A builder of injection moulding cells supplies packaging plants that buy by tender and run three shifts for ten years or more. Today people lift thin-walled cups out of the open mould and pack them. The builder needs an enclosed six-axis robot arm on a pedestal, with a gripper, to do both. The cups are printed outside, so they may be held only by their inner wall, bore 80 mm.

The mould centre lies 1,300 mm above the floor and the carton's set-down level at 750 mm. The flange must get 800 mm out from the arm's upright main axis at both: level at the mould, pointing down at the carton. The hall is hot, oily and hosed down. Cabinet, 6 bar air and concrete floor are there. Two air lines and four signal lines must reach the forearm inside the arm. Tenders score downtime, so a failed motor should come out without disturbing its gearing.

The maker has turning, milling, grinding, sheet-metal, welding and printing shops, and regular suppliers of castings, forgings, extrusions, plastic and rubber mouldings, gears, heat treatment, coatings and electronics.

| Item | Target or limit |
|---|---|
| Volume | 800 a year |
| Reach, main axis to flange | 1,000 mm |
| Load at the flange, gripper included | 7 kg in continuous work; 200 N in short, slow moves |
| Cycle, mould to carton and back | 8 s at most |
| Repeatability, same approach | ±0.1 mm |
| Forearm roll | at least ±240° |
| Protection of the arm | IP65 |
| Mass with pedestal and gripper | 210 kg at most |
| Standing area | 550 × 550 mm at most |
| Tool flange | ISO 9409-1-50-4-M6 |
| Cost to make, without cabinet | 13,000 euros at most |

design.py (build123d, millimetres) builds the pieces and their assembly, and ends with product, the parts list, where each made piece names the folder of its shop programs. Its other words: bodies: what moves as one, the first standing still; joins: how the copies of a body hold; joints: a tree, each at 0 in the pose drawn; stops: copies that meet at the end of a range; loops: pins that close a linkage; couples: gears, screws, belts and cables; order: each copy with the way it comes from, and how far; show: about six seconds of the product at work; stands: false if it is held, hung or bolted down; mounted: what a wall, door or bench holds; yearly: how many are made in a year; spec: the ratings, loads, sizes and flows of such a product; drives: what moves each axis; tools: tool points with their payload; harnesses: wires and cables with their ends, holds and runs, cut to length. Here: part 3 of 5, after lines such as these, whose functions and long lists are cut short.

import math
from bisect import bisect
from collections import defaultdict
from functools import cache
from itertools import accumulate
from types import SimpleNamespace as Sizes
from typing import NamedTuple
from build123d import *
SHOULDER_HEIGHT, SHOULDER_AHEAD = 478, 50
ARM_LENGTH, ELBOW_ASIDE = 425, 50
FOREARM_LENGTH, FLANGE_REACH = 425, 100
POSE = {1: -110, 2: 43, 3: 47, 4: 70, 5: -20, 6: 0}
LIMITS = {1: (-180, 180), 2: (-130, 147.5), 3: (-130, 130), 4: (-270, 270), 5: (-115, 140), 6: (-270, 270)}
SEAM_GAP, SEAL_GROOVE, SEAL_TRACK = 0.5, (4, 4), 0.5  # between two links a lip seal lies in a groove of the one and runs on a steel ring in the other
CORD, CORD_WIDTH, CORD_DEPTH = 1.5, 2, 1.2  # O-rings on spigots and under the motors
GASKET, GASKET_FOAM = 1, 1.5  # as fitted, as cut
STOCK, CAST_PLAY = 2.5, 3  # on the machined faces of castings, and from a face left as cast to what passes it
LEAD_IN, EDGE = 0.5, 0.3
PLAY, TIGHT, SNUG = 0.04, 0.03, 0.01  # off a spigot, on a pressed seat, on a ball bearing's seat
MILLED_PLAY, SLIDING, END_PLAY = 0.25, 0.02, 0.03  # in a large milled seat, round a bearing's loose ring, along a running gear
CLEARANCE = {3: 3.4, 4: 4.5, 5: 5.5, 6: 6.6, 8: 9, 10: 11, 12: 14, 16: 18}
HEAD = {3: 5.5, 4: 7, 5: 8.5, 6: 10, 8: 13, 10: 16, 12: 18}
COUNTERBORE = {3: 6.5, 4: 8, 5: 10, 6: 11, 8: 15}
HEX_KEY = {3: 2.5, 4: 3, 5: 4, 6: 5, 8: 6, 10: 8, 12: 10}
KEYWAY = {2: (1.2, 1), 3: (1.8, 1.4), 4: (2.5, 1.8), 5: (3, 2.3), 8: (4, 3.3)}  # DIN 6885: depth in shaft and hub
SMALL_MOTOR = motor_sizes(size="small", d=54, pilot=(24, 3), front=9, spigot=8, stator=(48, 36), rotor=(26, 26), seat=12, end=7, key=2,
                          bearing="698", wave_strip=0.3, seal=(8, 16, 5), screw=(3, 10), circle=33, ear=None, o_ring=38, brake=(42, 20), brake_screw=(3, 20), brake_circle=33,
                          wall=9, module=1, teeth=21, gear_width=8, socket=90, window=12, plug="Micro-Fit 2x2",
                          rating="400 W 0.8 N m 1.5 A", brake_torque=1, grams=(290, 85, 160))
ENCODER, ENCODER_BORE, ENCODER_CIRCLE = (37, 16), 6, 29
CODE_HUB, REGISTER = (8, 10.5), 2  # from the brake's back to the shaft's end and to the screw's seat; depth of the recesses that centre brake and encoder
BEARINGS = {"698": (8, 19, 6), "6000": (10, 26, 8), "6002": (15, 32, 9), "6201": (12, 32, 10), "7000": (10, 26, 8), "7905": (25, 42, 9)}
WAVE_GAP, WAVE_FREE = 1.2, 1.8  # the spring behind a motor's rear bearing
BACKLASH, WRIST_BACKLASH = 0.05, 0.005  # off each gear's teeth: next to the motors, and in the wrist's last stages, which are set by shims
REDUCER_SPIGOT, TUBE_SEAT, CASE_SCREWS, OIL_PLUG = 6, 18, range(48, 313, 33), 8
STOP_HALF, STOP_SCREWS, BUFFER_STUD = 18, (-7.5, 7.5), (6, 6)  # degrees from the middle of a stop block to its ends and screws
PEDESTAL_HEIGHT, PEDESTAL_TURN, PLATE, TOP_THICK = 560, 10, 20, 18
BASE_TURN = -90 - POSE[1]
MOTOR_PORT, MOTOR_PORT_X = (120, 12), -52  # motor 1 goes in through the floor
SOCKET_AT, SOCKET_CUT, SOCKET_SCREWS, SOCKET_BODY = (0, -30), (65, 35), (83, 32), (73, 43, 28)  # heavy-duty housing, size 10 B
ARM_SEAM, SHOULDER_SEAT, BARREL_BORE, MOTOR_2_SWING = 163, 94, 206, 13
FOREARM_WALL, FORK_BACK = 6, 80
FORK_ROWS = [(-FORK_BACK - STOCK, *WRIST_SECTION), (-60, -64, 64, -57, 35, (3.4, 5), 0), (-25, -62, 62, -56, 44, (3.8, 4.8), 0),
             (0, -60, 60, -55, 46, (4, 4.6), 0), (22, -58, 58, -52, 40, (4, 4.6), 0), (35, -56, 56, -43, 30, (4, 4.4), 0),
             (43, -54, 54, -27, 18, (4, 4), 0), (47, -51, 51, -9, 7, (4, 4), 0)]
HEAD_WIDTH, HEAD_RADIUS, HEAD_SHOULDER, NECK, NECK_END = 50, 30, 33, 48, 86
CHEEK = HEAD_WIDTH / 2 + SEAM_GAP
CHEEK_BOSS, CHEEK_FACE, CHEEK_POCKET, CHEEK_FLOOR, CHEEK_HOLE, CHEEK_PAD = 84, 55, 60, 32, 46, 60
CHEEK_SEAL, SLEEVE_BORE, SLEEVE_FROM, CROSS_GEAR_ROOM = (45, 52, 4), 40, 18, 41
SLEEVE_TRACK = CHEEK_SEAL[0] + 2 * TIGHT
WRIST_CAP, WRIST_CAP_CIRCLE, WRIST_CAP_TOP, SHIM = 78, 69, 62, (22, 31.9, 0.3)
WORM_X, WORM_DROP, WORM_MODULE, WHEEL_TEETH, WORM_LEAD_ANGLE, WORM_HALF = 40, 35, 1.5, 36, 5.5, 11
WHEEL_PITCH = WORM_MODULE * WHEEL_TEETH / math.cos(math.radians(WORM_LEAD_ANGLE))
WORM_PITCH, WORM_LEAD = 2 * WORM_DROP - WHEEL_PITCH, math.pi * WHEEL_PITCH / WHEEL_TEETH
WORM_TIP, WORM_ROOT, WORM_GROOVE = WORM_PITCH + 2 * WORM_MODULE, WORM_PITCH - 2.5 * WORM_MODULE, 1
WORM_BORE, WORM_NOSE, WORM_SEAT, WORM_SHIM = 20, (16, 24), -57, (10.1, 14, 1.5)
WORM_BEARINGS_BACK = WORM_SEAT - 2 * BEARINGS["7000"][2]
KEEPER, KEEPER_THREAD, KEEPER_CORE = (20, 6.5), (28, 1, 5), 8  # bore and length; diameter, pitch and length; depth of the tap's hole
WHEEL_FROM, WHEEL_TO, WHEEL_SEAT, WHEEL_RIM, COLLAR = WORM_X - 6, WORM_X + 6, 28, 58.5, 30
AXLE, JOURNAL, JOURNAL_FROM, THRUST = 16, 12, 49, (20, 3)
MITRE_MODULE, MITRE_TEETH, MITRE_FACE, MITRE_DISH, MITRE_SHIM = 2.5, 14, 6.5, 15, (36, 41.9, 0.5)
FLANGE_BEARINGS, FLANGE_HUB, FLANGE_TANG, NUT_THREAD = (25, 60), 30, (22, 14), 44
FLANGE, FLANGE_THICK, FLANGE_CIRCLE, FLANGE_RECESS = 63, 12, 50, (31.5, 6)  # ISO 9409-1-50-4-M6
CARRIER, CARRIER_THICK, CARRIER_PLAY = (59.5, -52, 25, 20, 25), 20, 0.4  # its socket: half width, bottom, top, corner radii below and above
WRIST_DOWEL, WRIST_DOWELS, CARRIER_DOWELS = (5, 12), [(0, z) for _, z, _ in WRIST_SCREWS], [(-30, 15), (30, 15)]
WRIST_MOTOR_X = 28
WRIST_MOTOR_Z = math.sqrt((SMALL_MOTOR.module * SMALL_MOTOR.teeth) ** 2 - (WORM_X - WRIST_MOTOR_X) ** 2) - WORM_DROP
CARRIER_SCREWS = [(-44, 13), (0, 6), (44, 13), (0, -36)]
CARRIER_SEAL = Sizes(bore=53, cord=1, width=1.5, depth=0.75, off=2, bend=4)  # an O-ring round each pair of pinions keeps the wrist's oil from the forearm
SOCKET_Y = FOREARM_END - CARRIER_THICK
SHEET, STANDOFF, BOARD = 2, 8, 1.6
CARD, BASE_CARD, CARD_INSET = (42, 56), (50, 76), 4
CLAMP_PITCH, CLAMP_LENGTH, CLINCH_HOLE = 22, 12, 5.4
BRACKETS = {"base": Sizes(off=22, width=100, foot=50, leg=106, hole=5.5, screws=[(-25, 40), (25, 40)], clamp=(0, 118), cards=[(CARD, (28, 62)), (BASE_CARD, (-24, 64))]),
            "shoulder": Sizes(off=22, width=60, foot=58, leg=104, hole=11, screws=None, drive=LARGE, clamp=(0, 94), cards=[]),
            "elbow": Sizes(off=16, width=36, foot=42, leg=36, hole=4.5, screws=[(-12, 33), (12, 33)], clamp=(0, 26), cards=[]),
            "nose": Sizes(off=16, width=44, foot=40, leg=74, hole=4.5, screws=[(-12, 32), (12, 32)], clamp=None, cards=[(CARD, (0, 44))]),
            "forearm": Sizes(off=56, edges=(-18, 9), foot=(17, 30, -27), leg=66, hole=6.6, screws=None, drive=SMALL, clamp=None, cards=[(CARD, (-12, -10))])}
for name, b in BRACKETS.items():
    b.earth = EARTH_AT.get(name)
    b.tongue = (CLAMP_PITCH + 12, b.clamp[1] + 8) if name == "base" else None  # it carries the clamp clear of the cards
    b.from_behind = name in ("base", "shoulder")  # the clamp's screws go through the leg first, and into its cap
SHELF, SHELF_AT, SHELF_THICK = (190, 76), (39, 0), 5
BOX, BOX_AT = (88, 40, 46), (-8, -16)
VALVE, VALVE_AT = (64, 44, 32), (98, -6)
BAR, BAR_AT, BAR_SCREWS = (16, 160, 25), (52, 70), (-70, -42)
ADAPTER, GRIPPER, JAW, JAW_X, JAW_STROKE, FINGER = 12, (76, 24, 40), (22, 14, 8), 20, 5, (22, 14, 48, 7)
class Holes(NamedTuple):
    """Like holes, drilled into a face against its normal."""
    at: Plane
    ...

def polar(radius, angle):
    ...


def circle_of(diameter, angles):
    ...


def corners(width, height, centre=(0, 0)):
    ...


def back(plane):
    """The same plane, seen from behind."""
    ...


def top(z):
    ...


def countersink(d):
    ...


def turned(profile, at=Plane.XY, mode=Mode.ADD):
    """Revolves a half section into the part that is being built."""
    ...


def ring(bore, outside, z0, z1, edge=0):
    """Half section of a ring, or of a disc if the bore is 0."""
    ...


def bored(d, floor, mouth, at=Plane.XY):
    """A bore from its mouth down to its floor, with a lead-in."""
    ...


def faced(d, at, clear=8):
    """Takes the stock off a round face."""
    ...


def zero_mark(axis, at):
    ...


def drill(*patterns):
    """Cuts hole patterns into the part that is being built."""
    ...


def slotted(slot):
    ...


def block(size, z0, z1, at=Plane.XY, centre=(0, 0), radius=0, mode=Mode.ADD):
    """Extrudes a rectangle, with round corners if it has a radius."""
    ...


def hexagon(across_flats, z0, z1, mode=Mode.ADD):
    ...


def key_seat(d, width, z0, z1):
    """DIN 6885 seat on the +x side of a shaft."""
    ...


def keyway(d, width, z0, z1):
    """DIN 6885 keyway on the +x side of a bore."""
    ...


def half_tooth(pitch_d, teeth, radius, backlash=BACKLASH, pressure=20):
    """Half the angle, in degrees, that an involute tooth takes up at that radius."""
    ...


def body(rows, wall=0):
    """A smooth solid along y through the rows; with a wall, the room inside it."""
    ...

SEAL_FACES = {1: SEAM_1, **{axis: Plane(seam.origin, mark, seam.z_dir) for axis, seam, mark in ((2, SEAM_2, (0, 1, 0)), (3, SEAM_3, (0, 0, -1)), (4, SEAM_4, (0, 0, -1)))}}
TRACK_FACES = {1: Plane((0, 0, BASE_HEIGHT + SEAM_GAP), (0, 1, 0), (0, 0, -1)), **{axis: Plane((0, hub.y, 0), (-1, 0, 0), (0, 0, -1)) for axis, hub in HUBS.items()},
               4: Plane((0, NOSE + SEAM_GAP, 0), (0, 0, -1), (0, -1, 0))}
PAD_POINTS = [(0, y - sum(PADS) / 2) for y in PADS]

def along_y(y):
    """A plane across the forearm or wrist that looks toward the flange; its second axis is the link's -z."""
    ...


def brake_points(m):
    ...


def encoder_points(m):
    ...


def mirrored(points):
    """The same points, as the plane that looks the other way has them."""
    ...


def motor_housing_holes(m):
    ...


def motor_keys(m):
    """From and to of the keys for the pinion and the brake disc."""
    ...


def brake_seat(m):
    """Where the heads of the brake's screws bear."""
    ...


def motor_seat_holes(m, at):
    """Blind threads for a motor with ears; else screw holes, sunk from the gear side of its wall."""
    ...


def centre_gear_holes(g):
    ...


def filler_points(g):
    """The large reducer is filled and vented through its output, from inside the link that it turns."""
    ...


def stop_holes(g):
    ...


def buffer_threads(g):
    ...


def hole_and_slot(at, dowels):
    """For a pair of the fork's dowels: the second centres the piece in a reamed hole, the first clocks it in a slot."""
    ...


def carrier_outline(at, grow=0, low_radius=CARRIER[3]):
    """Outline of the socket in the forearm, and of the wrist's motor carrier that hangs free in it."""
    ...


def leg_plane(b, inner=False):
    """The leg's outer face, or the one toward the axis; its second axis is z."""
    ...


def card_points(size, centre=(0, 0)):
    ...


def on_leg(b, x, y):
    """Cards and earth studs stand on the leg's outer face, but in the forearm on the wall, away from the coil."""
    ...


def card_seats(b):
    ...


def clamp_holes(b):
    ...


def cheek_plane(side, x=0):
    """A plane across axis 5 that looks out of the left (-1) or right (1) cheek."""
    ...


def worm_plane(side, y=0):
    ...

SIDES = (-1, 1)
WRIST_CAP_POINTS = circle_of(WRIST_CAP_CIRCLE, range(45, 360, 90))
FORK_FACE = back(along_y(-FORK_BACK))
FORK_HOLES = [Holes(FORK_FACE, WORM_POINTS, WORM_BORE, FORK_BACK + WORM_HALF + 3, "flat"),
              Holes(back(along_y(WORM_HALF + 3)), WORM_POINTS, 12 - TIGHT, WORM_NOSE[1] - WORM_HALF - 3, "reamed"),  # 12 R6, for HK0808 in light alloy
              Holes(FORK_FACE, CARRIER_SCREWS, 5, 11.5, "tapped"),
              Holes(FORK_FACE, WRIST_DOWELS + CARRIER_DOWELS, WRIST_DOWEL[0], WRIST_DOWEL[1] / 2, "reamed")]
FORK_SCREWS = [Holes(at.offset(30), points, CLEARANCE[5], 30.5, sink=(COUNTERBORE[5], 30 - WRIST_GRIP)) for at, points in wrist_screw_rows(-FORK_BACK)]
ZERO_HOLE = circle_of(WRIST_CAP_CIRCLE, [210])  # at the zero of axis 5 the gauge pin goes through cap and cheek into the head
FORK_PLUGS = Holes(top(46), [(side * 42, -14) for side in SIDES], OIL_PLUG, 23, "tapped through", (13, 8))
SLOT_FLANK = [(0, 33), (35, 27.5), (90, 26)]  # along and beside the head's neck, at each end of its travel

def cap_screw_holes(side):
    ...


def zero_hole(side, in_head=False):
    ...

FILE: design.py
@cache
def fork_outside():
    with BuildPart() as fork:
        add(body(FORK_ROWS))
        turned(ring(0, CHEEK_BOSS, -CHEEK_FACE - STOCK, CHEEK_FACE + STOCK), cheek_plane(1))
    return fork.part


@cache
def fork_slot():
    """The cored gap between the cheeks, with a pad on each beside the head."""
    low, high = LIMITS[5]
    above = [Vector(a, b).rotate(Axis.Z, high) for a, b in SLOT_FLANK]
    below = [Vector(a, -b).rotate(Axis.Z, low) for a, b in SLOT_FLANK]
    with BuildPart() as slot:
        with BuildSketch(Plane.YZ) as side:
            Polygon((70, -75), (70, 60), (above[2].X, 60), above[2], above[1], (-36, -4), below[1], below[2], align=None)
            fillet(side.vertices().sort_by_distance((-36, -4))[0], 8)
        extrude(amount=CHEEK + 1, both=True)
        for s in SIDES:
            turned([(0, CHEEK - 2), (CHEEK_PAD / 2, CHEEK - 2), (CHEEK_PAD / 2 + 2, CHEEK + 1), (0, CHEEK + 1)], cheek_plane(s), Mode.SUBTRACT)
    return slot.part


def make_wrist_fork():
    d, pitch, _ = KEEPER_THREAD
    with BuildPart() as fork:
        add(fork_outside())
        add(fork_slot(), mode=Mode.SUBTRACT)
        faced(190, FORK_FACE)
        turned(ring(0, CHEEK_PAD + 4, -CHEEK, CHEEK), cheek_plane(1), Mode.SUBTRACT)
        for side in SIDES:
            faced(CHEEK_BOSS + 2, cheek_plane(side, CHEEK_FACE), 12)
            bored(CHEEK_POCKET, CHEEK_FLOOR, CHEEK_FACE, cheek_plane(side))
            turned(ring(0, CHEEK_HOLE, 0, CHEEK_FLOOR), cheek_plane(side), Mode.SUBTRACT)
            bored(CHEEK_SEAL[1], CHEEK_FLOOR - CHEEK_SEAL[2], CHEEK_FLOOR, cheek_plane(side))
            bored(BEARINGS["7000"][1], -WORM_SEAT, FORK_BACK - KEEPER_CORE, back(worm_plane(side)))
            for bore, deep in ((d - pitch, KEEPER_CORE), (d, KEEPER[1])):
                turned(ring(0, bore, 0, deep), worm_plane(side, -FORK_BACK), Mode.SUBTRACT)
        drill(*FORK_HOLES, *FORK_SCREWS, FORK_PLUGS, *map(cap_screw_holes, SIDES), *map(zero_hole, SIDES))
    return fork.part


def wrist_cap_profile():
    (_, seat, width), spigot, groove = BEARINGS["6201"], (CHEEK_POCKET - PLAY) / 2, CHEEK_FACE - 3.5
    floor, seat = CHEEK_POCKET / 2 - CORD_DEPTH, seat + SLIDING
    shoulder = JOURNAL_FROM + width + SHIM[2]
    return [(0, JOURNAL_FROM + width + 1), (seat / 2 - 3, JOURNAL_FROM + width + 1), (seat / 2 - 3, shoulder), (seat / 2, shoulder),
            (seat / 2, JOURNAL_FROM, LEAD_IN), (spigot, JOURNAL_FROM, LEAD_IN), (spigot, groove), (floor, groove), (floor, groove + CORD_WIDTH),
            (spigot, groove + CORD_WIDTH), (spigot, CHEEK_FACE), (WRIST_CAP / 2 + 2, CHEEK_FACE, EDGE), (WRIST_CAP / 2 + 2, WRIST_CAP_TOP, 2), (0, WRIST_CAP_TOP)]


WRIST_CAP_HOLES = Holes(top(WRIST_CAP_TOP), WRIST_CAP_POINTS, CLEARANCE[3], WRIST_CAP_TOP - CHEEK_FACE, sink=countersink(3))
WRIST_CAP_GAUGE_HOLE = Holes(top(WRIST_CAP_TOP), ZERO_HOLE, CLEARANCE[3], WRIST_CAP_TOP - CHEEK_FACE)


def make_wrist_cap():
    with BuildPart() as cap:
        turned(wrist_cap_profile())
        drill(WRIST_CAP_HOLES, WRIST_CAP_GAUGE_HOLE)
    return cap.part


HEAD_HOLLOW, HEAD_LEDGE, NUT_FROM, NUT_RELIEF = 10, FLANGE_BEARINGS[0] - MITRE_SHIM[2], FLANGE_BEARINGS[1] + BEARINGS["7905"][2], 3.15
NECK_FACE = Plane((0, NECK_END, 0), (0, 0, 1), (0, 1, 0))


def neck_bore_profile():
    seat, relief = BEARINGS["7905"][1] / 2, NUT_THREAD / 2 + 0.2
    return [(0, HEAD_HOLLOW), (seat - 1.25, HEAD_HOLLOW), (seat - 1.25, HEAD_LEDGE), (seat, HEAD_LEDGE), (seat, NUT_FROM), (relief, NUT_FROM),
            (relief, NUT_FROM + NUT_RELIEF), (NUT_THREAD / 2, NUT_FROM + NUT_RELIEF), (NUT_THREAD / 2, NECK_END), (0, NECK_END)]

def head_outline():
    with BuildSketch() as side:
        with BuildLine():
            rear = CenterArc((0, 0), HEAD_RADIUS, 81, 198)
            Polyline(rear @ 1, (HEAD_SHOULDER, -HEAD_WIDTH / 2), (HEAD_SHOULDER, HEAD_WIDTH / 2), rear @ 0)
        make_face()
    return side.sketch


def make_wrist_head():
    with BuildPart() as head:
        extrude(Plane.YZ * head_outline(), HEAD_WIDTH / 2, both=True)
        turned([(0, HEAD_SHOULDER), (NECK / 2, HEAD_SHOULDER), (NECK / 2, NECK_END, LEAD_IN), (0, NECK_END)], along_y(0))
        turned(neck_bore_profile(), along_y(0), Mode.SUBTRACT)
        turned(ring(0, CROSS_GEAR_ROOM, HEAD_HOLLOW, HEAD_WIDTH), cheek_plane(1), Mode.SUBTRACT)
        bored(AXLE, -HEAD_HOLLOW, SLEEVE_FROM, cheek_plane(-1))
        reach = AXLE / 2 + KEYWAY[5][1]
        block((reach, 5), -HEAD_WIDTH / 2, HEAD_HOLLOW, cheek_plane(1), (reach / 2, 0), mode=Mode.SUBTRACT)
        for side in SIDES:
            bored(CHEEK_SEAL[0], SLEEVE_FROM, HEAD_WIDTH / 2, cheek_plane(side))
            drill(zero_hole(side, in_head=True))
        zero_mark(6, NECK_FACE)
    return head.part


def seal_sleeve_profile():
    return ring(SLEEVE_BORE, SLEEVE_TRACK, SLEEVE_FROM, CHEEK_FLOOR + 1, LEAD_IN)


def make_seal_sleeve():
    """Pressed into the head through a cheek; the cheek's shaft seal runs on it."""
    with BuildPart() as sleeve:
        turned(seal_sleeve_profile())
    return sleeve.part


WHEEL_KEY, HEAD_KEY = (8, 18, 7), (5, 25)  # width, length, and height if it differs
WHEEL_KEY_SEAT = (WHEEL_TO - WHEEL_KEY[1], WHEEL_TO + WHEEL_KEY[0] / 2)  # it runs out at the end of the wheel's seat
HEAD_KEY_FROM = 1.5 - SLEEVE_FROM


def axle_profile():
    end, seat, step = JOURNAL_FROM + BEARINGS["6201"][2], (WHEEL_SEAT + TIGHT) / 2, MITRE_DISH - THRUST[1]
    journal = (JOURNAL + SNUG) / 2
    return [(0, -end), (journal, -end, LEAD_IN), (journal, -JOURNAL_FROM), (8.5, -JOURNAL_FROM), (8.5, -WHEEL_TO), (seat, -WHEEL_TO, LEAD_IN), (seat, -WHEEL_FROM),
            (COLLAR / 2, -WHEEL_FROM, EDGE), (COLLAR / 2, -SLEEVE_FROM, EDGE), ((AXLE + TIGHT) / 2, -SLEEVE_FROM), ((AXLE + TIGHT) / 2, step, LEAD_IN),
            (journal, step), (journal, end, LEAD_IN), (0, end)]


def make_wrist_axle():
    """Keyed to the wheel of axis 5 and to the head; the cross gear of axis 6 runs on its right half."""
    with BuildPart() as axle:
        turned(axle_profile())
        key_seat(WHEEL_SEAT, WHEEL_KEY[0], -WHEEL_KEY_SEAT[1], -WHEEL_KEY_SEAT[0])
        key_seat(AXLE, HEAD_KEY[0], HEAD_KEY_FROM, HEAD_KEY_FROM + HEAD_KEY[1])
    return axle.part


MITRE_CONE = MITRE_MODULE * MITRE_TEETH / math.sqrt(2)  # from the apex to the pitch circle
MITRE_TOE = 1 - MITRE_FACE / MITRE_CONE


def on_mitre(height, share=1):
    """Radius and z of a point that lies so high over the pitch cone, at that share of the way from the apex to the heel."""
    return share * (MITRE_CONE + height) / math.sqrt(2), share * (MITRE_CONE - height) / math.sqrt(2)


def mitre_blank():
    """From the dish in the gear's face over the tips of its teeth to the collar behind them."""
    (toe_r, toe_z), (heel_r, heel_z) = on_mitre(MITRE_MODULE, MITRE_TOE), on_mitre(MITRE_MODULE)
    return [(toe_r + toe_z - MITRE_DISH, MITRE_DISH), (toe_r, toe_z), (heel_r, heel_z), (COLLAR / 2, heel_r + heel_z - COLLAR / 2)]


def mitre_gap():
    """The room between two teeth, on +x: involute on the back cone, and running to the apex."""
    teeth, flank = MITRE_TEETH * math.sqrt(2), []
    for k in (-1.25, -0.55, -0.2, 0.2, 0.6, 1.1):
        radius, (r, z) = MITRE_CONE + k * MITRE_MODULE, on_mitre(k * MITRE_MODULE)
        flank.append(Vector(*polar(r, math.sqrt(2) * (180 / teeth - half_tooth(2 * MITRE_CONE, teeth, radius, WRIST_BACKLASH))), z))
    outline = flank + [Vector(p.X, -p.Y, p.Z) for p in flank[::-1]]
    ray = Vector(1, 0, 1).normalized()
    return Solid.make_loft([Wire.make_polygon([p * (share * MITRE_CONE / p.dot(ray)) for p in outline]) for share in (MITRE_TOE - 0.015, 1.02)], ruled=True)


def mitre_teeth(first):
    gap = mitre_gap()
    add([Rot(0, 0, first + 360 * k / MITRE_TEETH) * gap for k in range(MITRE_TEETH)], mode=Mode.SUBTRACT)


def cross_gear_profile():
    seat = (WHEEL_SEAT + TIGHT) / 2
    return [(8, MITRE_DISH), *mitre_blank(), (COLLAR / 2, WHEEL_FROM, EDGE), (seat, WHEEL_FROM), (seat, WHEEL_TO - END_PLAY, LEAD_IN), (8, WHEEL_TO - END_PLAY, LEAD_IN)]


def make_cross_gear():
    with BuildPart() as gear:
        turned(cross_gear_profile())
        mitre_teeth(180 / MITRE_TEETH)
        key_seat(WHEEL_SEAT, WHEEL_KEY[0], *WHEEL_KEY_SEAT)
    return gear.part


TANG_FROM, TANG_TO = NUT_FROM - 1, NUT_FROM + 10.5
FLANGE_SHAFT_THREAD = Holes(top(TANG_TO), [(0, 0)], 8, 17, "tapped")


def flange_shaft_profile(end=TANG_FROM):
    seat = (BEARINGS["7905"][0] + SNUG) / 2
    return [(0, MITRE_DISH), *mitre_blank(), (COLLAR / 2, FLANGE_BEARINGS[0], EDGE), (seat, FLANGE_BEARINGS[0]), (seat, TANG_FROM - LEAD_IN),
            (seat - LEAD_IN, TANG_FROM), *([(seat - LEAD_IN, end)] if end > TANG_FROM else []), (0, end)]


def make_flange_shaft():
    with BuildPart() as shaft:
        turned(flange_shaft_profile())
        mitre_teeth(0)
        with BuildSketch(top(TANG_FROM)):
            SlotOverall(FLANGE_TANG[0] - PLAY, FLANGE_TANG[1] - PLAY)
        extrude(amount=TANG_TO - TANG_FROM)
        drill(FLANGE_SHAFT_THREAD)
    return shaft.part


FLANGE_BACK, FLANGE_SCREW_SEAT, TANG_POCKET = NUT_FROM - FLANGE_REACH, -15.5, 11
BONDED_SEAL = (8.7, 14, 1)
FLANGE_POINTS, FLANGE_DOWEL = circle_of(FLANGE_CIRCLE, range(45, 360, 90)), (0, -FLANGE_CIRCLE / 2)
FLANGE_HOLES = [Holes(Plane.XY, FLANGE_POINTS, 6, FLANGE_THICK, "tapped through"), Holes(Plane.XY, [FLANGE_DOWEL], 6, FLANGE_THICK, "reamed through")]


def flange_profile():
    (recess, deep), rim = FLANGE_RECESS, FLANGE / 2
    return [(recess / 2, 0, LEAD_IN), (rim, 0, LEAD_IN), (rim, -FLANGE_THICK, 1), (FLANGE_HUB / 2, -FLANGE_THICK), (FLANGE_HUB / 2, FLANGE_BACK, LEAD_IN),
            (CLEARANCE[8] / 2, FLANGE_BACK), (CLEARANCE[8] / 2, FLANGE_SCREW_SEAT), (COUNTERBORE[8] / 2, FLANGE_SCREW_SEAT), (COUNTERBORE[8] / 2, -deep), (recess / 2, -deep)]


def make_tool_flange():
    with BuildPart() as flange:
        turned(flange_profile())
        with BuildSketch(top(FLANGE_BACK)):
            SlotOverall(*FLANGE_TANG)
        extrude(amount=TANG_POCKET, mode=Mode.SUBTRACT)
        drill(*FLANGE_HOLES)
    return flange.part


FLANGE_SEAL, FLANGE_SEAL_FROM, NUT_TO, NUT_SLOT = (30, 37, 4), 79, NECK_END - 1, (4, 1.5)


def ring_nut_profile():
    return [(17, NUT_FROM), (20.5, NUT_FROM, EDGE), (20.5, NUT_FROM + 4), (NUT_THREAD / 2, NUT_FROM + 4, 1), (NUT_THREAD / 2, NUT_TO, 1),
            (FLANGE_SEAL[1] / 2, NUT_TO, LEAD_IN), (FLANGE_SEAL[1] / 2, FLANGE_SEAL_FROM), (17, FLANGE_SEAL_FROM)]


def make_ring_nut():
    """M44 x 1.5; it clamps the outer rings of the flange's bearings and carries their seal."""
    with BuildPart() as nut:
        turned(ring_nut_profile())
        block((NECK, NUT_SLOT[0]), NUT_TO - NUT_SLOT[1], NUT_TO, mode=Mode.SUBTRACT)
    return nut.part


def bearing_spacer_profile(inner):
    bore, seat, width = BEARINGS["7905"]
    return ring(*((bore + 0.1, COLLAR) if inner else (seat - 6, seat - 0.2)), FLANGE_BEARINGS[0] + width, FLANGE_BEARINGS[1], EDGE)


def make_bearing_spacer(inner):
    """The two are ground to length together, so that the flange's screw and the ring nut clamp through steel and not through the balls."""
    with BuildPart() as spacer:
        turned(bearing_spacer_profile(inner))
    return spacer.part


def thrust_collar_profile():
    bore = JOURNAL / 2 + 0.1
    return [(bore, 0), (THRUST[0] / 2, 0, EDGE), (THRUST[0] / 2, THRUST[1] - 1), (8.5, THRUST[1] - 1), (8.5, THRUST[1]), (bore, THRUST[1], EDGE)]


def make_thrust_collar():
    with BuildPart() as collar:
        turned(thrust_collar_profile())
    return collar.part


# Worm and wheel come as a matched duplex set from a gear maker: a throat takes a hob of the worm's own size, and the worm a thread grinder
# The leads of the two flanks differ by 4%, so 1 mm of shift takes up 0.04 of play; both are drawn with the mean lead
def worm_groove(radius):
    """Half the width of the worm's groove."""
    return WORM_GROOVE / 2 + math.tan(math.radians(20)) * (radius - WORM_ROOT / 2)


def wheel_gap(z):
    """What the worm sweeps out between two teeth of its wheel, at that distance from the wheel's middle."""
    root, pitch = WORM_DROP - math.sqrt((WORM_TIP / 2 + 0.25 * WORM_MODULE) ** 2 - z ** 2), WHEEL_PITCH / 2

    def flank(radius, side):
        def reach(turn):
            across = WORM_DROP - radius * math.cos(turn)
            middle = WORM_LEAD * math.atan2(z, across) / math.tau + pitch * turn - radius * math.sin(turn)
            return side * middle + worm_groove(math.hypot(across, z)) - WRIST_BACKLASH
        half = min(reach(math.acos(root / radius) * k / 60) for k in range(-60, 61))
        return Vector(*polar(radius, side * (math.degrees(half / pitch) - 180 / WHEEL_TEETH)), z)

    first, second = ([flank(root + (WHEEL_RIM / 2 + 0.2 - root) * (k + 0.2) / 8.2, side) for k in range(9)] for side in (1, -1))
    splines = [Edge.make_spline(points, parameters=list(range(9))) for points in (first, second[::-1])]
    return Wire([splines[0], Edge.make_line(first[-1], second[-1]), splines[1], Edge.make_line(second[0], first[0])])


def make_worm_wheel():
    """Throated, so that the worm bears along lines across the whole face."""
    half = (WHEEL_TO - WHEEL_FROM) / 2
    gap = Solid.make_loft([wheel_gap((half + 0.1) * k / 3) for k in range(-3, 4)])
    with BuildPart() as wheel:
        turned([(WHEEL_SEAT / 2, -half, EDGE), (WHEEL_RIM / 2, -half), (WHEEL_RIM / 2, half), (WHEEL_SEAT / 2, half, EDGE)], Plane(Rot(0, 0, 180 / WHEEL_TEETH)))
        Torus(WORM_DROP, WORM_PITCH / 2 - WORM_MODULE, rotation=(0, 0, 180 / WHEEL_TEETH), mode=Mode.SUBTRACT)
        add([Rot(0, 0, 360 * (k + 0.5) / WHEEL_TEETH) * gap for k in range(WHEEL_TEETH)], mode=Mode.SUBTRACT)
        keyway(WHEEL_SEAT, WHEEL_KEY[0], -half, half)
    return wheel.part


CARRIER_Y = SOCKET_Y - FOREARM_LENGTH


def worm_profile():
    m, seat, neck = SMALL_MOTOR, (BEARINGS["7000"][0] + SNUG) / 2, WORM_ROOT / 2 - 0.25
    end, nose, shoulder = (m.end + TIGHT) / 2, WORM_NOSE[1] - 1, WORM_SEAT + WORM_SHIM[2]
    return [(0, CARRIER_Y + m.pinion_from), (end, CARRIER_Y + m.pinion_from, LEAD_IN), (end, CARRIER_Y + m.pinion_to), (4, CARRIER_Y + m.pinion_to), (4, WORM_BEARINGS_BACK + 2),
            (seat, WORM_BEARINGS_BACK + 2, LEAD_IN), (seat, shoulder), (7, shoulder, EDGE), (7, -WORM_HALF - 10), (neck, -WORM_HALF - 10), (neck, -WORM_HALF),
            (WORM_TIP / 2, -WORM_HALF), (WORM_TIP / 2, WORM_HALF), (4, WORM_HALF), (4, nose, LEAD_IN), (0, nose)]


def make_worm():
    """One start, right-handed."""
    outer = WORM_TIP / 2 + 0.2
    wide = worm_groove(outer)
    groove = Face(Wire.make_polygon([(WORM_ROOT / 2, 0, -WORM_GROOVE / 2), (outer, 0, -wide), (outer, 0, wide), (WORM_ROOT / 2, 0, WORM_GROOVE / 2)]))
    one_turn = Solid.sweep(groove, Edge.make_helix(WORM_LEAD, WORM_LEAD, WORM_PITCH / 2), is_frenet=True)
    with BuildPart() as worm:
        turned(worm_profile(), Plane(Rot(0, 0, 100)))
        for k in range(-3, 3):
            add(Pos(0, 0, k * WORM_LEAD) * one_turn, mode=Mode.SUBTRACT)
        key_seat(SMALL_MOTOR.end, SMALL_MOTOR.key, *(CARRIER_Y + z for z in motor_keys(SMALL_MOTOR)[0]))
    return worm.part


def wrist_motor_plane(side):
    """On the carrier's back, with the motor's sockets upward."""
    return Plane((side * WRIST_MOTOR_X, -WRIST_MOTOR_Z, 0), (-1, 0, 0), (0, 0, 1))


CARRIER_POCKETS = [(d, (side * x, y)) for side in SIDES for d, x, y in ((44, WRIST_MOTOR_X, -WRIST_MOTOR_Z), (26, WORM_X, WORM_DROP))]
CARRIER_HOLES = [Holes(top(CARRIER_THICK), mirrored(CARRIER_SCREWS), CLEARANCE[5], CARRIER_THICK), *[motor_seat_holes(SMALL_MOTOR, wrist_motor_plane(s)) for s in SIDES]]
CARRIER_DOWEL_HOLE, CARRIER_DOWEL_SLOT = hole_and_slot(top(CARRIER_THICK), CARRIER_DOWELS)


def carrier_seal_outline(side, grow=0):
    """Its edge is the middle line of an O-ring's groove."""
    with BuildSketch() as outline:
        for d, centre in CARRIER_POCKETS:
            if side * centre[0] > 0:
                with Locations(centre):
                    Circle(d / 2 + CARRIER_SEAL.off + CARRIER_SEAL.bend)
        offset(amount=grow - CARRIER_SEAL.bend)
    return outline.sketch


def make_carrier_o_ring():
    line = carrier_seal_outline(1).wire()
    with BuildPart() as o_ring:
        with BuildSketch(Plane(line @ 0, (0, 0, 1), line % 0)):
            Circle(CARRIER_SEAL.cord / 2)
        sweep(path=line)
    return o_ring.part


def make_motor_carrier():
    with BuildPart() as carrier:
        extrude(carrier_outline(Plane.XY, -CARRIER_PLAY), CARRIER_THICK)
        for d, centre in CARRIER_POCKETS:
            turned(ring(0, d, SMALL_MOTOR.wall, CARRIER_THICK), Plane(Pos(centre)), Mode.SUBTRACT)
        for side in SIDES:
            bored(SMALL_MOTOR.pilot[0], -SMALL_MOTOR.wall, 0, back(wrist_motor_plane(side)))
            groove = carrier_seal_outline(side, CARRIER_SEAL.width / 2) - carrier_seal_outline(side, -CARRIER_SEAL.width / 2)
            extrude(top(CARRIER_THICK) * groove, CARRIER_SEAL.depth, dir=(0, 0, -1), mode=Mode.SUBTRACT)
        drill(*CARRIER_HOLES, CARRIER_DOWEL_HOLE)
        slotted(CARRIER_DOWEL_SLOT)
    return carrier.part


def bearing_keeper_profile():
    (bore, length), (d, _, threaded), nose = KEEPER, KEEPER_THREAD, BEARINGS["7000"][1] / 2 - 0.25
    return [(bore / 2, 0, EDGE), (nose, 0), (nose, length - threaded), (d / 2, length - threaded, 0.6), (d / 2, length, 0.6), (bore / 2, length, EDGE)]


def make_bearing_keeper():
    """M28 x 1; it clamps the outer rings of a worm's paired bearings against their shoulder, whatever their widths."""
    with BuildPart() as keeper:
        turned(bearing_keeper_profile())
        block((NECK, NUT_SLOT[0]), KEEPER[1] - NUT_SLOT[1], KEEPER[1], mode=Mode.SUBTRACT)
    return keeper.part


# ================================================================ what the forearm and the flange carry
def pair(centre, pitch):
    return [(centre[0] + side * pitch / 2, centre[1]) for side in SIDES]


BOX_PITCH, VALVE_PITCH, GRIPPER_PITCH, FINGER_PITCH = BOX[0] - 12, VALVE[0] - 10, 18, 10
SHELF_HOLES = [Holes(top(SHELF_THICK), PAD_POINTS, CLEARANCE[5], SHELF_THICK, sink=countersink(5)),
               Holes(top(SHELF_THICK), pair(BOX_AT, BOX_PITCH) + pair(VALVE_AT, VALVE_PITCH) + [(BAR_AT[0], BAR_AT[1] + y) for y in BAR_SCREWS], 4,
                     SHELF_THICK, "tapped through")]


def make_forearm_shelf():
    with BuildPart() as shelf:
        block(SHELF, 0, SHELF_THICK, centre=SHELF_AT, radius=6)
        drill(*SHELF_HOLES)
    return shelf.part


BAR_HOLES = Holes(top(BAR[2]), [(0, y) for y in BAR_SCREWS], CLEARANCE[4], BAR[2], sink=(COUNTERBORE[4], 5))


def make_tube_bar():
    """A rail along the forearm, beside the gripper's air tubes."""
    with BuildPart() as bar:
        block(BAR, 0, BAR[2])
        drill(BAR_HOLES)
    return bar.part


ADAPTER_PILOT = 4
ADAPTER_HOLES = [Holes(top(ADAPTER), FLANGE_POINTS, CLEARANCE[6], ADAPTER, sink=(COUNTERBORE[6], 6.5)), Holes(top(ADAPTER), [FLANGE_DOWEL], 6, ADAPTER, "reamed through"),
                 Holes(back(top(-ADAPTER_PILOT)), pair((0, 0), GRIPPER_PITCH), CLEARANCE[5], ADAPTER + ADAPTER_PILOT, sink=(COUNTERBORE[5], 5.5))]


def adapter_profile():
    pilot = (FLANGE_RECESS[0] - PLAY) / 2
    return [(0, -ADAPTER_PILOT), (pilot, -ADAPTER_PILOT, LEAD_IN), (pilot, 0), (FLANGE / 2 + 1, 0, LEAD_IN), (FLANGE / 2 + 1, ADAPTER, LEAD_IN), (0, ADAPTER)]


def make_gripper_adapter():
    with BuildPart() as adapter:
        turned(adapter_profile())
        drill(*ADAPTER_HOLES)
    return adapter.part


FINGER_BLADE, FINGER_HOOK = 6, (2, 6)
FINGER_HOLES = Holes(top(FINGER[3]), pair((0, 0), FINGER_PITCH), CLEARANCE[4], FINGER[3])


def finger_outline():
    """The fingers open inside a moulded cup, and their lips take it by its inner wall."""
    half, _, tall, foot = FINGER[0] / 2, *FINGER[1:]
    outer = half + FINGER_BLADE
    with BuildSketch() as side:
        Polygon((-half, 0), (outer, 0), (outer, tall - FINGER_HOOK[1] - 4), (outer + FINGER_HOOK[0], tall - FINGER_HOOK[1]), (outer + FINGER_HOOK[0], tall - 3),
                (outer - 1, tall), (half + 1, tall), (half + 1, foot), (-half, foot), align=None)
        fillet(side.vertices().sort_by_distance((half + 1, foot))[0], 3.2)
        fillet(side.vertices().sort_by_distance((outer, tall - FINGER_HOOK[1] - 4))[0], 6)
    return side.sketch


def make_finger():
    with BuildPart() as finger:
        extrude(Plane.XZ * finger_outline(), FINGER[1] / 2, both=True)
        drill(FINGER_HOLES)
    return finger.part


# ================================================================ bought parts
def make_screw(d, length):
    with BuildPart() as screw:
        turned([(0, -length), (d / 2, -length, min(0.12 * d, 0.6)), (d / 2, 0), (HEAD[d] / 2, 0), (HEAD[d] / 2, d, 0.1 * d), (0, d)])
        hexagon(HEX_KEY[d], 0.45 * d, d, Mode.SUBTRACT)
    return screw.part


def make_countersunk_screw(d, length):
    with BuildPart() as screw:
        turned([(0, -length), (d / 2, -length, 0.1 * d), (d / 2, -0.62 * d), (1.12 * d, 0), (0, 0)])
        hexagon({3: 2, 5: 3}[d], -0.5 * d, 0, Mode.SUBTRACT)
    return screw.part


def make_anchor():
    """Concrete screw M16 with a flanged hexagon head."""
    with BuildPart() as anchor:
        turned([(0, -PLATE), (8, -PLATE), (8, 0), (17, 0), (17, 3, 1), (0, 3)])  # its length in the floor is left off
        hexagon(24, 3, 13)
    return anchor.part


def make_ring(bore, outside, length, edge=0):
    """Dowels, needle bushes and clinch standoffs."""
    with BuildPart() as piece:
        turned(ring(bore, outside, 0, length, edge))
    return piece.part


def make_bearing_ring(name, inner):
    bore, outside, width = BEARINGS[name]
    gap = 0 if inner else 0.05
    race, low, high = bore / 2 + 0.16 * (outside - bore) + gap, width / 2 - 0.5 + gap, width / 2 + 0.5 - gap
    track = [(race, width), (race, high), (race - 0.4, high), (race - 0.4, low), (race, low), (race, 0)]
    with BuildPart() as piece:
        turned(([(bore / 2, 0), (bore / 2, width)] if inner else [(outside / 2, 0, EDGE), (outside / 2, width, EDGE)]) + track)
    return piece.part


def make_lip_seal(bore, outside, width):
    """Its lip, toward +z, is drawn a tenth into the shaft, and its rim a tenth into the seat."""
    lip, rim = bore / 2 - 0.1, outside / 2 + 0.1
    with BuildPart() as seal:
        turned([(lip + 0.6, 0), (rim, 0, EDGE), (rim, width, EDGE), (rim - 1.2, width), (rim - 1.2, 1.5), (lip + 1.6, 1.5), (lip + 1.4, width - 0.5),
                (lip + 0.5, width - 0.5), (lip, width - 1.2), (lip, width - 1.8)])
    return seal.part


def make_o_ring(bore, cord):
    with BuildPart() as o_ring:
        Torus((bore + cord) / 2, cord / 2)
    return o_ring.part


def make_key(width, length):
    with BuildPart() as key:
        with BuildSketch():
            SlotOverall(length, width)
        extrude(amount=width)
    return key.part


def make_wheel_key():
    """Form AB: its square end, toward +x, is flush with the wheel."""
    width, length, height = WHEEL_KEY
    with BuildPart() as key:
        with BuildSketch():
            SlotOverall(length, width)
            Rectangle(length / 2, width, align=(Align.MIN, Align.CENTER))
        extrude(amount=height)
    return key.part


def make_sealing_cap():
    """Its rubber rim is drawn a tenth into the bore."""
    rim, width = MOTOR_PORT[0] / 2 + 0.1, MOTOR_PORT[1]
    with BuildPart() as cap:
        turned([(0, 0), (rim, 0, LEAD_IN), (rim, width, 1), (rim - 2.5, width), (rim - 2.5, 2.5), (0, 2.5)])
    return cap.part


def make_nut(d, across_flats, thick):
    with BuildPart() as nut:
        hexagon(across_flats, 0, thick)
        turned(ring(0, d, 0, thick), mode=Mode.SUBTRACT)
    return nut.part


def make_clinch_nut():
    with BuildPart() as nut:
        turned([(2, -0.9), (CLINCH_HOLE / 2, -0.9), (CLINCH_HOLE / 2, 0), (3.95, 0), (3.95, 2), (2, 2)])
    return nut.part


def make_oil_plug():
    with BuildPart() as plug:
        turned([(0, -8), (OIL_PLUG / 2, -8, LEAD_IN), (OIL_PLUG / 2, 0), (6, 0), (6, 3, LEAD_IN), (0, 3)])
        hexagon(4, -1, 3, Mode.SUBTRACT)
    return plug.part


def make_earth_stud():
    with BuildPart() as stud:
        turned([(0, -1), (3.5, -1, EDGE), (3.5, 0), (2.15, 0), (2.15, SHEET), (2, SHEET), (2, 12, EDGE), (0, 12)])
    return stud.part


def make_stop_buffer(across, tall):
    d, length = BUFFER_STUD
    with BuildPart() as buffer:
        turned([(0, -length), (d / 2, -length, LEAD_IN), (d / 2, 0), (across / 2, 0), (across / 2, tall, 1), (0, tall)])
    return buffer.part


def clamp_top(bore, height):
    return height + bore / 2 + 3


def clamp_threads(bore, height):
    return Holes(top(clamp_top(bore, height)), pair((0, 0), CLAMP_PITCH), 4, bore / 2 + 3, "tapped through")


def make_harness_clamp(bore, height, tapped=False):
    """A hinged block with a rubber lining; the harness runs along y."""
    with BuildPart() as clamp:
        block((CLAMP_PITCH + 8, CLAMP_LENGTH), 0, clamp_top(bore, height), radius=3)
        half, r = CLAMP_LENGTH / 2, bore / 2
        turned([(0, -half), (r + 1, -half), (r, 1 - half), (r, half - 1), (r + 1, half), (0, half)], Plane((0, 0, height), (1, 0, 0), (0, 1, 0)), Mode.SUBTRACT)
        drill(Holes(back(Plane.XY), pair((0, 0), CLAMP_PITCH), CLEARANCE[4], height if tapped else clamp_top(bore, height), "flat"))
        if tapped:
            drill(clamp_threads(bore, height))
    return clamp.part


SOCKET_FLANGE, SOCKET_DEPTH, HOOD = 4, 8, 45


def make_base_socket():
    """Bulkhead housing with its insert and locking lever."""
    with BuildPart() as socket:
        block((SOCKET_SCREWS[0] + 10, SOCKET_BODY[1]), 0, SOCKET_FLANGE, radius=4)
        block(SOCKET_BODY, SOCKET_FLANGE, SOCKET_BODY[2], radius=6)
        block((SOCKET_CUT[0] - 2, SOCKET_CUT[1] - 2), -SOCKET_DEPTH, 0, radius=3)
        for side in SIDES:
            block((1.2, 10), 12, SOCKET_BODY[2] + 14, centre=(side * (SOCKET_BODY[0] / 2 + 0.6), 0))
            block((1.2, 30), SOCKET_BODY[2] + 4, SOCKET_BODY[2] + 14, centre=(side * (SOCKET_BODY[0] / 2 + 0.6), -15))
        block((SOCKET_BODY[0] + 2.4, 4), SOCKET_BODY[2] + 4, SOCKET_BODY[2] + 14, centre=(0, -30))
        drill(Holes(top(SOCKET_FLANGE), corners(*SOCKET_SCREWS), CLEARANCE[4], SOCKET_FLANGE))
    return socket.part


def make_link_plug():
    """Hood of the cable to the cabinet, with its gland to the side."""
    with BuildPart() as hood:
        block(SOCKET_BODY, 0, HOOD, radius=6)
        fillet(hood.faces().sort_by(Axis.Z)[-1].edges(), 5)
        turned([(0, 0), (15, 0), (15, 10), (13, 10), (13, 24, 3), (0, 24)], Plane((SOCKET_BODY[0] / 2 - 1, 0, HOOD - 15.5), (0, 1, 0), (1, 0, 0)))
    return hood.part


PANEL_NECK = 8
UNION, USER_SOCKET, SELECTOR, BUTTON = (10, 12, 13), (11.8, 13, 11), (20, 16, 20), (9, 8, 18)  # diameter and length outside, length inside


def make_panel_part(d, outside, inside, bore=0):
    """A union, socket or switch with a hexagon collar and an M12 x 1 neck."""
    with BuildPart() as part:
        turned([(0, outside), (d / 2, outside, 1), (d / 2, 3), (6, 3), (6, -PANEL_NECK), (5, -PANEL_NECK - 1), (5, -inside), (0, -inside)])
        hexagon(15, 0, 3)
        if bore:
            turned(ring(0, bore, -inside, outside), mode=Mode.SUBTRACT)
    return part.part


def make_terminal_box():
    with BuildPart() as box:
        block(BOX, 0, BOX[2] - 8, radius=4)
        block((BOX[0] + 2, BOX[1] + 2), BOX[2] - 8, BOX[2], radius=5)
        fillet(box.faces().sort_by(Axis.Z)[-1].edges(), 2)
        drill(Holes(top(BOX[2]), pair((0, 0), BOX_PITCH), CLEARANCE[4], BOX[2], sink=(COUNTERBORE[4], BOX[2] - 35)))
    return box.part


VALVE_PORTS = [(x, side * VALVE[1] / 2, 12) for side in SIDES for x in (0, 16)]  # supply and exhaust behind, the two outputs in front
PORT = (9, 10)


def make_valve():
    with BuildPart() as valve:
        block(VALVE, 0, 20, radius=2)
        for x in (-10, 10):
            block((18, VALVE[1] - 4), 20, VALVE[2], centre=(x, 0), radius=2)
        for x, y, z in VALVE_PORTS:
            turned(ring(2.5, PORT[0], 0, PORT[1]), Plane((x, y, z), (1, 0, 0), (0, y, 0)))
        drill(Holes(top(20), pair((0, 0), VALVE_PITCH), CLEARANCE[4], 20))
    return valve.part


GRIPPER_THREADS = Holes(back(Plane.XY), pair((0, 0), GRIPPER_PITCH), 5, 11, "tapped")
JAW_THREADS = Holes(top(JAW[2]), pair((0, 0), FINGER_PITCH), 4, 6.5, "tapped")
GRIPPER_PORTS = [(-GRIPPER[0] / 2, 0, z) for z in (9, 21)]


def make_gripper():
    length, width, tall = GRIPPER
    with BuildPart() as gripper:
        block(GRIPPER, 0, tall, radius=3)
        for side in SIDES:
            block((JAW[0] + 2 * JAW_STROKE, 8.1), tall - 4, tall, centre=(side * JAW_X, 0), mode=Mode.SUBTRACT)
            block((JAW[0] + 2 * JAW_STROKE, 16.1), tall - 10, tall - 4, centre=(side * JAW_X, 0), mode=Mode.SUBTRACT)
        for port in GRIPPER_PORTS:
            turned(ring(2.5, PORT[0], 0, PORT[1]), Plane(port, (0, 1, 0), (-1, 0, 0)))
        drill(GRIPPER_THREADS)
    return gripper.part


def make_gripper_jaw():
    with BuildPart() as jaw:
        block(JAW, 0.05, JAW[2])
        block((JAW[0], 8), -4.05, 0.05)
        block((JAW[0], 16), -9.95, -4.05)
        drill(JAW_THREADS)
    return jaw.part


PEDESTAL = Rot(0, 0, PEDESTAL_TURN)
BASE = Pos(0, 0, PEDESTAL_HEIGHT) * Rot(0, 0, BASE_TURN)
SHOULDER = Pos(0, 0, PEDESTAL_HEIGHT)
AXIS_2 = SHOULDER * Pos(0, SHOULDER_AHEAD, SHOULDER_HEIGHT) * Rot(90 - POSE[2], 0, 0)
ARM = AXIS_2 * Pos(-ARM_SEAM - SEAM_GAP, 0, 0) * Rot(0, -90, 0)
ELBOW = AXIS_2 * Pos(-ELBOW_ASIDE, ARM_LENGTH, 0) * Rot(-POSE[3], 0, 0)
FOREARM = ELBOW * Rot(0, POSE[4], 0)
WRIST = FOREARM * Pos(0, FOREARM_LENGTH, 0)
WRIST_HEAD = WRIST * Rot(POSE[5], 0, 0)
AXIS_6 = WRIST_HEAD * along_y(0).location * Rot(0, 0, POSE[6])
TOOL = AXIS_6 * Pos(0, 0, FLANGE_REACH)
FLIP = Rot(180, 0, 0)

# ================================================================ fitting: every copy's place, body, joins and step
places, bodies, joins = defaultdict(list), defaultdict(list), []


def point(frame, x=0, y=0, z=0):
    return [round(v, 3) for v in (frame * Pos(x, y, z)).position]


def way(frame, x=0, y=0, z=1):
    return [round(v, 6) for v in (frame * Pos(x, y, z)).position - frame.position]


def fit(name, place, link):
    places[name].append(place)
    bodies[link].append(copy := f"{name}-{len(places[name])}")
    return copy


def put(steps, copies, frame=None, travel=0):
    """A step that brings the copies in along the frame's z: from above, or with a negative travel from below."""
    step = {"put": [copies] if isinstance(copies, str) else list(copies)}
    steps.append(step if frame is None else {**step, "from": way(frame, z=math.copysign(1, travel)), "travel": abs(travel)})
    return copies


def mount(steps, name, place, link, travel=0, on=None, by="press"):
    """Places one copy, brings it in along its own z, and joins it to another if one is named."""
    copy = put(steps, fit(name, place, link), place if travel else None, travel)
    if on:
        joins.append([copy, on, by])
    return copy


def group(steps, name):
    """Opens a sub-assembly that is built aside."""
    steps.append({"group": name, "steps": (inner := [])})
    return inner


def screw_in(steps, size, frame, points, link, kind="Screw"):
    return put(steps, [fit(f"{kind} M{size[0]}x{size[1]}", frame * Pos(p), link) for p in points], frame, size[1] + 10)


def screw_through(steps, size, frame, holes, link):
    """Screws in a pattern of clearance holes, their heads on the face, in the counterbore or in the countersink."""
    if len(holes.sink) == 1:
        return screw_in(steps, size, frame * holes.at.offset(1.12 * size[0] - holes.sink[0] / 2).location, holes.points, link, "Countersunk screw")
    return screw_in(steps, size, frame * holes.at.offset(-holes.sink[1] if holes.sink else 0).location, holes.points, link)

def fit_bearing(steps, name, place, turning, fixed, travel, shaft=None, seat=None):
    inner, outer = put(steps, [fit(f"Bearing {name} inner ring", place, turning), fit(f"Bearing {name} outer ring", place, fixed)], place, travel)
    joins.extend([ring_, other, "press"] for ring_, other in ((inner, shaft), (outer, seat)) if other)
    return inner, outer


def fit_key(steps, frame, d, width, z0, z1, link, shaft):
    seat = Plane((d / 2 - KEYWAY[width][0], 0, (z0 + z1) / 2), (0, 0, 1), (1, 0, 0))
    mount(steps, f"Key {width}x{z1 - z0:g}", frame * seat.location, link, 10, shaft)


def fit_o_ring(steps, bore, cord, place, link, travel):
    return mount(steps, f"O-ring {bore:g}x{cord:g}", place, link, travel)


def fit_wheel_key(steps, frame, side, link, shaft):
    seat = Plane((WHEEL_SEAT / 2 - KEYWAY[WHEEL_KEY[0]][0], 0, side * (WHEEL_TO - WHEEL_KEY[1] / 2)), (0, 0, side), (1, 0, 0))
    mount(steps, "Wheel key", frame * seat.location, link, 10, shaft)


def fit_dowels(steps, size, face, points, link, tight_in):
    for p in points:
        mount(steps, "Dowel {}x{}".format(*size), face * Pos(*p, -size[1] / 2), link, 20, tight_in)


def fit_seam_seal(steps, axis, g, frame, link, casting):
    mount(steps, f"Seam seal {g.size}", frame * SEAL_FACES[axis].location, link, 40, casting)


def fit_seal_track(steps, axis, g, frame, link, casting):
    mount(steps, f"Seal track {g.size}", frame * TRACK_FACES[axis].offset(-SEAL_TRACK).location, link, 10, casting, "glue")


def fit_gasket(steps, name, face, points, screw, link, travel):
    """The cover comes down on a captive steel ring at each screw, which leaves the foam squeezed by a third."""
    gasket = mount(steps, name, face * Pos(0, 0, (GASKET - GASKET_FOAM) / 2), link, travel)
    rings = put(steps, [fit(f"Limiter M{screw}", face * Pos(p), link) for p in points], face, travel)
    joins.extend([limiter, gasket, "press"] for limiter in rings)


def fit_pinion(steps, m, frame, link, shaft):
    fit_key(steps, frame, m.end, m.key, *motor_keys(m)[0], link, shaft)
    return mount(steps, f"Pinion {m.size}", frame, link, 30, shaft)


motors, modules, clamps, cards, earths = {}, {}, {}, {}, {}


def fit_motor(outer_steps, axis, m, at, link, phase=0):
    steps, rotor, spin = group(outer_steps, f"motor {axis}"), f"rotor {axis}", at * Rot(0, 0, phase)
    housing = mount(steps, f"Motor housing {m.size}", at, link)
    stator = mount(steps, f"Stator {m.size}", at, link, -120, housing, "glue")
    spindle = group(steps, rotor)
    shaft = mount(spindle, f"Motor shaft {m.size}", spin, rotor)
    magnets = mount(spindle, f"Rotor {m.size}", spin, rotor, 120, shaft, "glue")
    fit_bearing(spindle, m.bearing, at * Pos(0, 0, -m.front), rotor, link, 50, shaft, housing)
    fit_bearing(spindle, m.bearing, at * Pos(0, 0, m.shield_front) * FLIP, rotor, link, 70, shaft)
    put(steps, "@" + rotor, at, -140)
    mount(steps, "Lip seal {}x{}x{}".format(*m.seal), at * Pos(0, 0, m.pilot[1] - m.seal[2]), link, 40, housing)
    fit_o_ring(steps, m.o_ring, CORD, at * Pos(0, 0, -CORD_DEPTH / 2), link, 40)
    mount(steps, f"Wave spring {m.size}", at * Pos(0, 0, m.shield_front - BEARINGS[m.bearing][2] - WAVE_GAP / 2), link, -70)
    shield = mount(steps, f"End shield {m.size}", at, link, -70)
    for holes in motor_housing_holes(m)[2:]:
        screw_through(steps, (3, 8), at, holes, link)
    fit_key(steps, spin, m.end, m.key, *motor_keys(m)[1], rotor, shaft)
    brake, _ = put(steps, [fit(f"Brake {m.size}", at, link), fit(f"Brake disc {m.size}", spin, rotor)], at, -60)
    screw_in(steps, m.brake_screw, at * Pos(0, 0, brake_seat(m)) * FLIP, mirrored(brake_points(m)), link)
    rear = at * Pos(0, 0, m.brake_back) * Rot(0, 0, m.socket - 90)
    encoder, _ = put(steps, [fit("Encoder", rear, link), fit("Code disc", rear, rotor)], at, -25)
    screw_in(steps, (3, 8), rear * Pos(0, 0, -CODE_HUB[1]) * FLIP, [(0, 0)], rotor)
    screw_in(steps, (3, 16), at * Pos(0, 0, m.brake_back - ENCODER[1] + 4) * FLIP, mirrored(encoder_points(m)), link)
    pinion = fit_pinion(steps, m, spin, rotor, shaft)
    motors[axis] = Sizes(sizes=m, at=at, rear=rear, link=link, stator=stator, rotor=magnets, shield=shield, brake=brake, encoder=encoder, pinion=pinion)


CLAMP_BORES = {"base": 12, "shoulder": 12, "elbow": 10}


def fit_bracket(outer_steps, name, at, link):
    b, steps = BRACKETS[name], group(outer_steps, f"{name} bracket")
    bracket, leg = mount(steps, f"{name.capitalize()} bracket", at, link), at * leg_plane(b, True).location
    for size, seat in card_seats(b):
        posts = put(steps, [fit("Standoff", at * seat * Pos(*p, -STANDOFF), link) for p in card_points(size)], at * seat, -15)
        joins.extend([post, bracket, "press"] for post in posts)
    if b.earth:
        face = at * on_leg(b, *b.earth)
        earths[name] = Sizes(stud=mount(steps, "Earth stud", face * Pos(0, 0, -SHEET), link, -25, bracket), at=face)
    if b.clamp:
        seat, tall = leg * Pos(b.clamp), clamp_top(CLAMP_BORES[name], b.off)
        for p in [] if b.from_behind else clamp_holes(b).points:
            mount(steps, "Clinch nut M4", leg * Pos(*p, -SHEET) * FLIP, link, 10, bracket)
        clamp = mount(steps, f"Harness clamp {CLAMP_BORES[name]}", seat, link, 30)
        heads, rounded = (Pos(0, 0, -SHEET) * FLIP, math.floor) if b.from_behind else (Pos(0, 0, tall), math.ceil)
        screw_in(steps, (4, 5 * rounded((tall + SHEET) / 5)), seat * heads, pair((0, 0), CLAMP_PITCH), link)
        clamps[name] = {"by": clamp, "at": point(seat, z=b.off), "along": way(seat, 0, 1, 0)}
    return steps


def fit_cards(steps, name, at, link):
    for size, seat in card_seats(BRACKETS[name]):
        piece, seat = "Encoder card" if size == CARD else "Base card", at * seat
        cards[name, piece] = Sizes(copy=mount(steps, piece, seat, link, 20), at=seat)
        screw_in(steps, (3, 6), seat * Pos(0, 0, BOARD), card_points(size), link)


def fit_gear_case(steps, g, at, link, plugs):
    case = mount(steps, f"Gear case {g.size}", at, link)
    mount(steps, "Lip seal {}x{}x{}".format(*g.seal), at * Pos(0, 0, g.motor.wall - g.seal[2]), link, 40, case)
    put(steps, [fit("Oil plug", at * Pos(p) * FLIP, link) for p in circle_of(2 * g.plugs[0], plugs)], at, -20)


def fit_reducer(outer_steps, axis, g, at, output, link, moved, pin):
    steps, gear_body, turned_with = group(outer_steps, f"reducer {axis}"), f"centre gear {axis}", output * Pos(0, 0, -g.face)
    case, carrier, shaft = put(steps, [fit(f"Reducer case {g.size}", at, link), fit(f"Reducer output {g.size}", turned_with, moved), fit(f"Reducer input {g.size}", at, gear_body)])
    # Tube and dowel are pressed into the bare reducer, whose output stands with its own rear face on a ring anvil, so the main bearing takes no force.
    mount(steps, f"Cable tube {g.size}", turned_with, moved, 120, carrier)
    fit_dowels(steps, g.dowel, output, [(0, -g.bolt_circle / 2)], moved, carrier)
    mount(steps, "Dowel {}x{}".format(*pin), at * Pos(g.circle / 2, 0, g.height - pin[0]), link, 80, case)  # here the anvil backs the flange
    fit_o_ring(steps, g.pocket - 2 * CORD, CORD, at * Pos(0, 0, g.height - 4.5 + CORD_WIDTH / 2), link, -20)
    gear = mount(steps, f"Centre gear {g.size}", at, gear_body, -20)
    screw_through(steps, g.gear_screw, at, centre_gear_holes(g), gear_body)
    for p in filler_points(g):
        mount(steps, "Oil plug", output * Pos(p), moved, 20)
    modules[axis] = Sizes(sizes=g, at=at, link=link, moved=moved, output=carrier, input=shaft, gear=gear)


def fit_drive(outer_steps, axis, g, at, output, link, moved, motor_path):
    """Gear case and reducer go into the casting as one and are screwed to its ring; the motor follows from behind."""
    steps, motor, upright = group(outer_steps, f"drive {axis}"), at * Pos(g.offset, 0), axis == 1
    fit_gear_case(steps, g, at, link, g.plugs[1][:1] if upright else g.plugs[1])  # the other hole of axis 1 meets the drain
    if axis != 2:
        fit_case_bracket(steps, g, at, link)
    fit_reducer(steps, axis, g, at, output, link, moved, g.pin if upright else g.stop.pin)
    put(steps, f"@reducer {axis}", at, 100)
    put(outer_steps, f"@drive {axis}", at, 250)
    screw_in(outer_steps, g.screw, at * Pos(0, 0, g.shoulder), circle_of(g.circle, CASE_SCREWS), link)
    if not upright:
        fit_stop(outer_steps, axis, g, at, link)
    fit_motor(outer_steps, axis, g.motor, motor, link)
    outer_steps.append({"put": [f"@motor {axis}"], "path": motor_path})
    screw_through(outer_steps, g.motor.screw, motor, motor_housing_holes(g.motor)[0], link)


def fit_stop(outer_steps, axis, g, at, link):
    steps = group(outer_steps, f"stop {axis}")
    mount(steps, f"Stop block {g.size}", at, link)
    for horn in buffer_threads(g):
        mount(steps, f"Stop buffer {g.size}", at * horn.at.location, link, 15)
    put(outer_steps, f"@stop {axis}", at, 50)
    screw_through(outer_steps, g.stop.screw, at, stop_holes(g)[0], link)
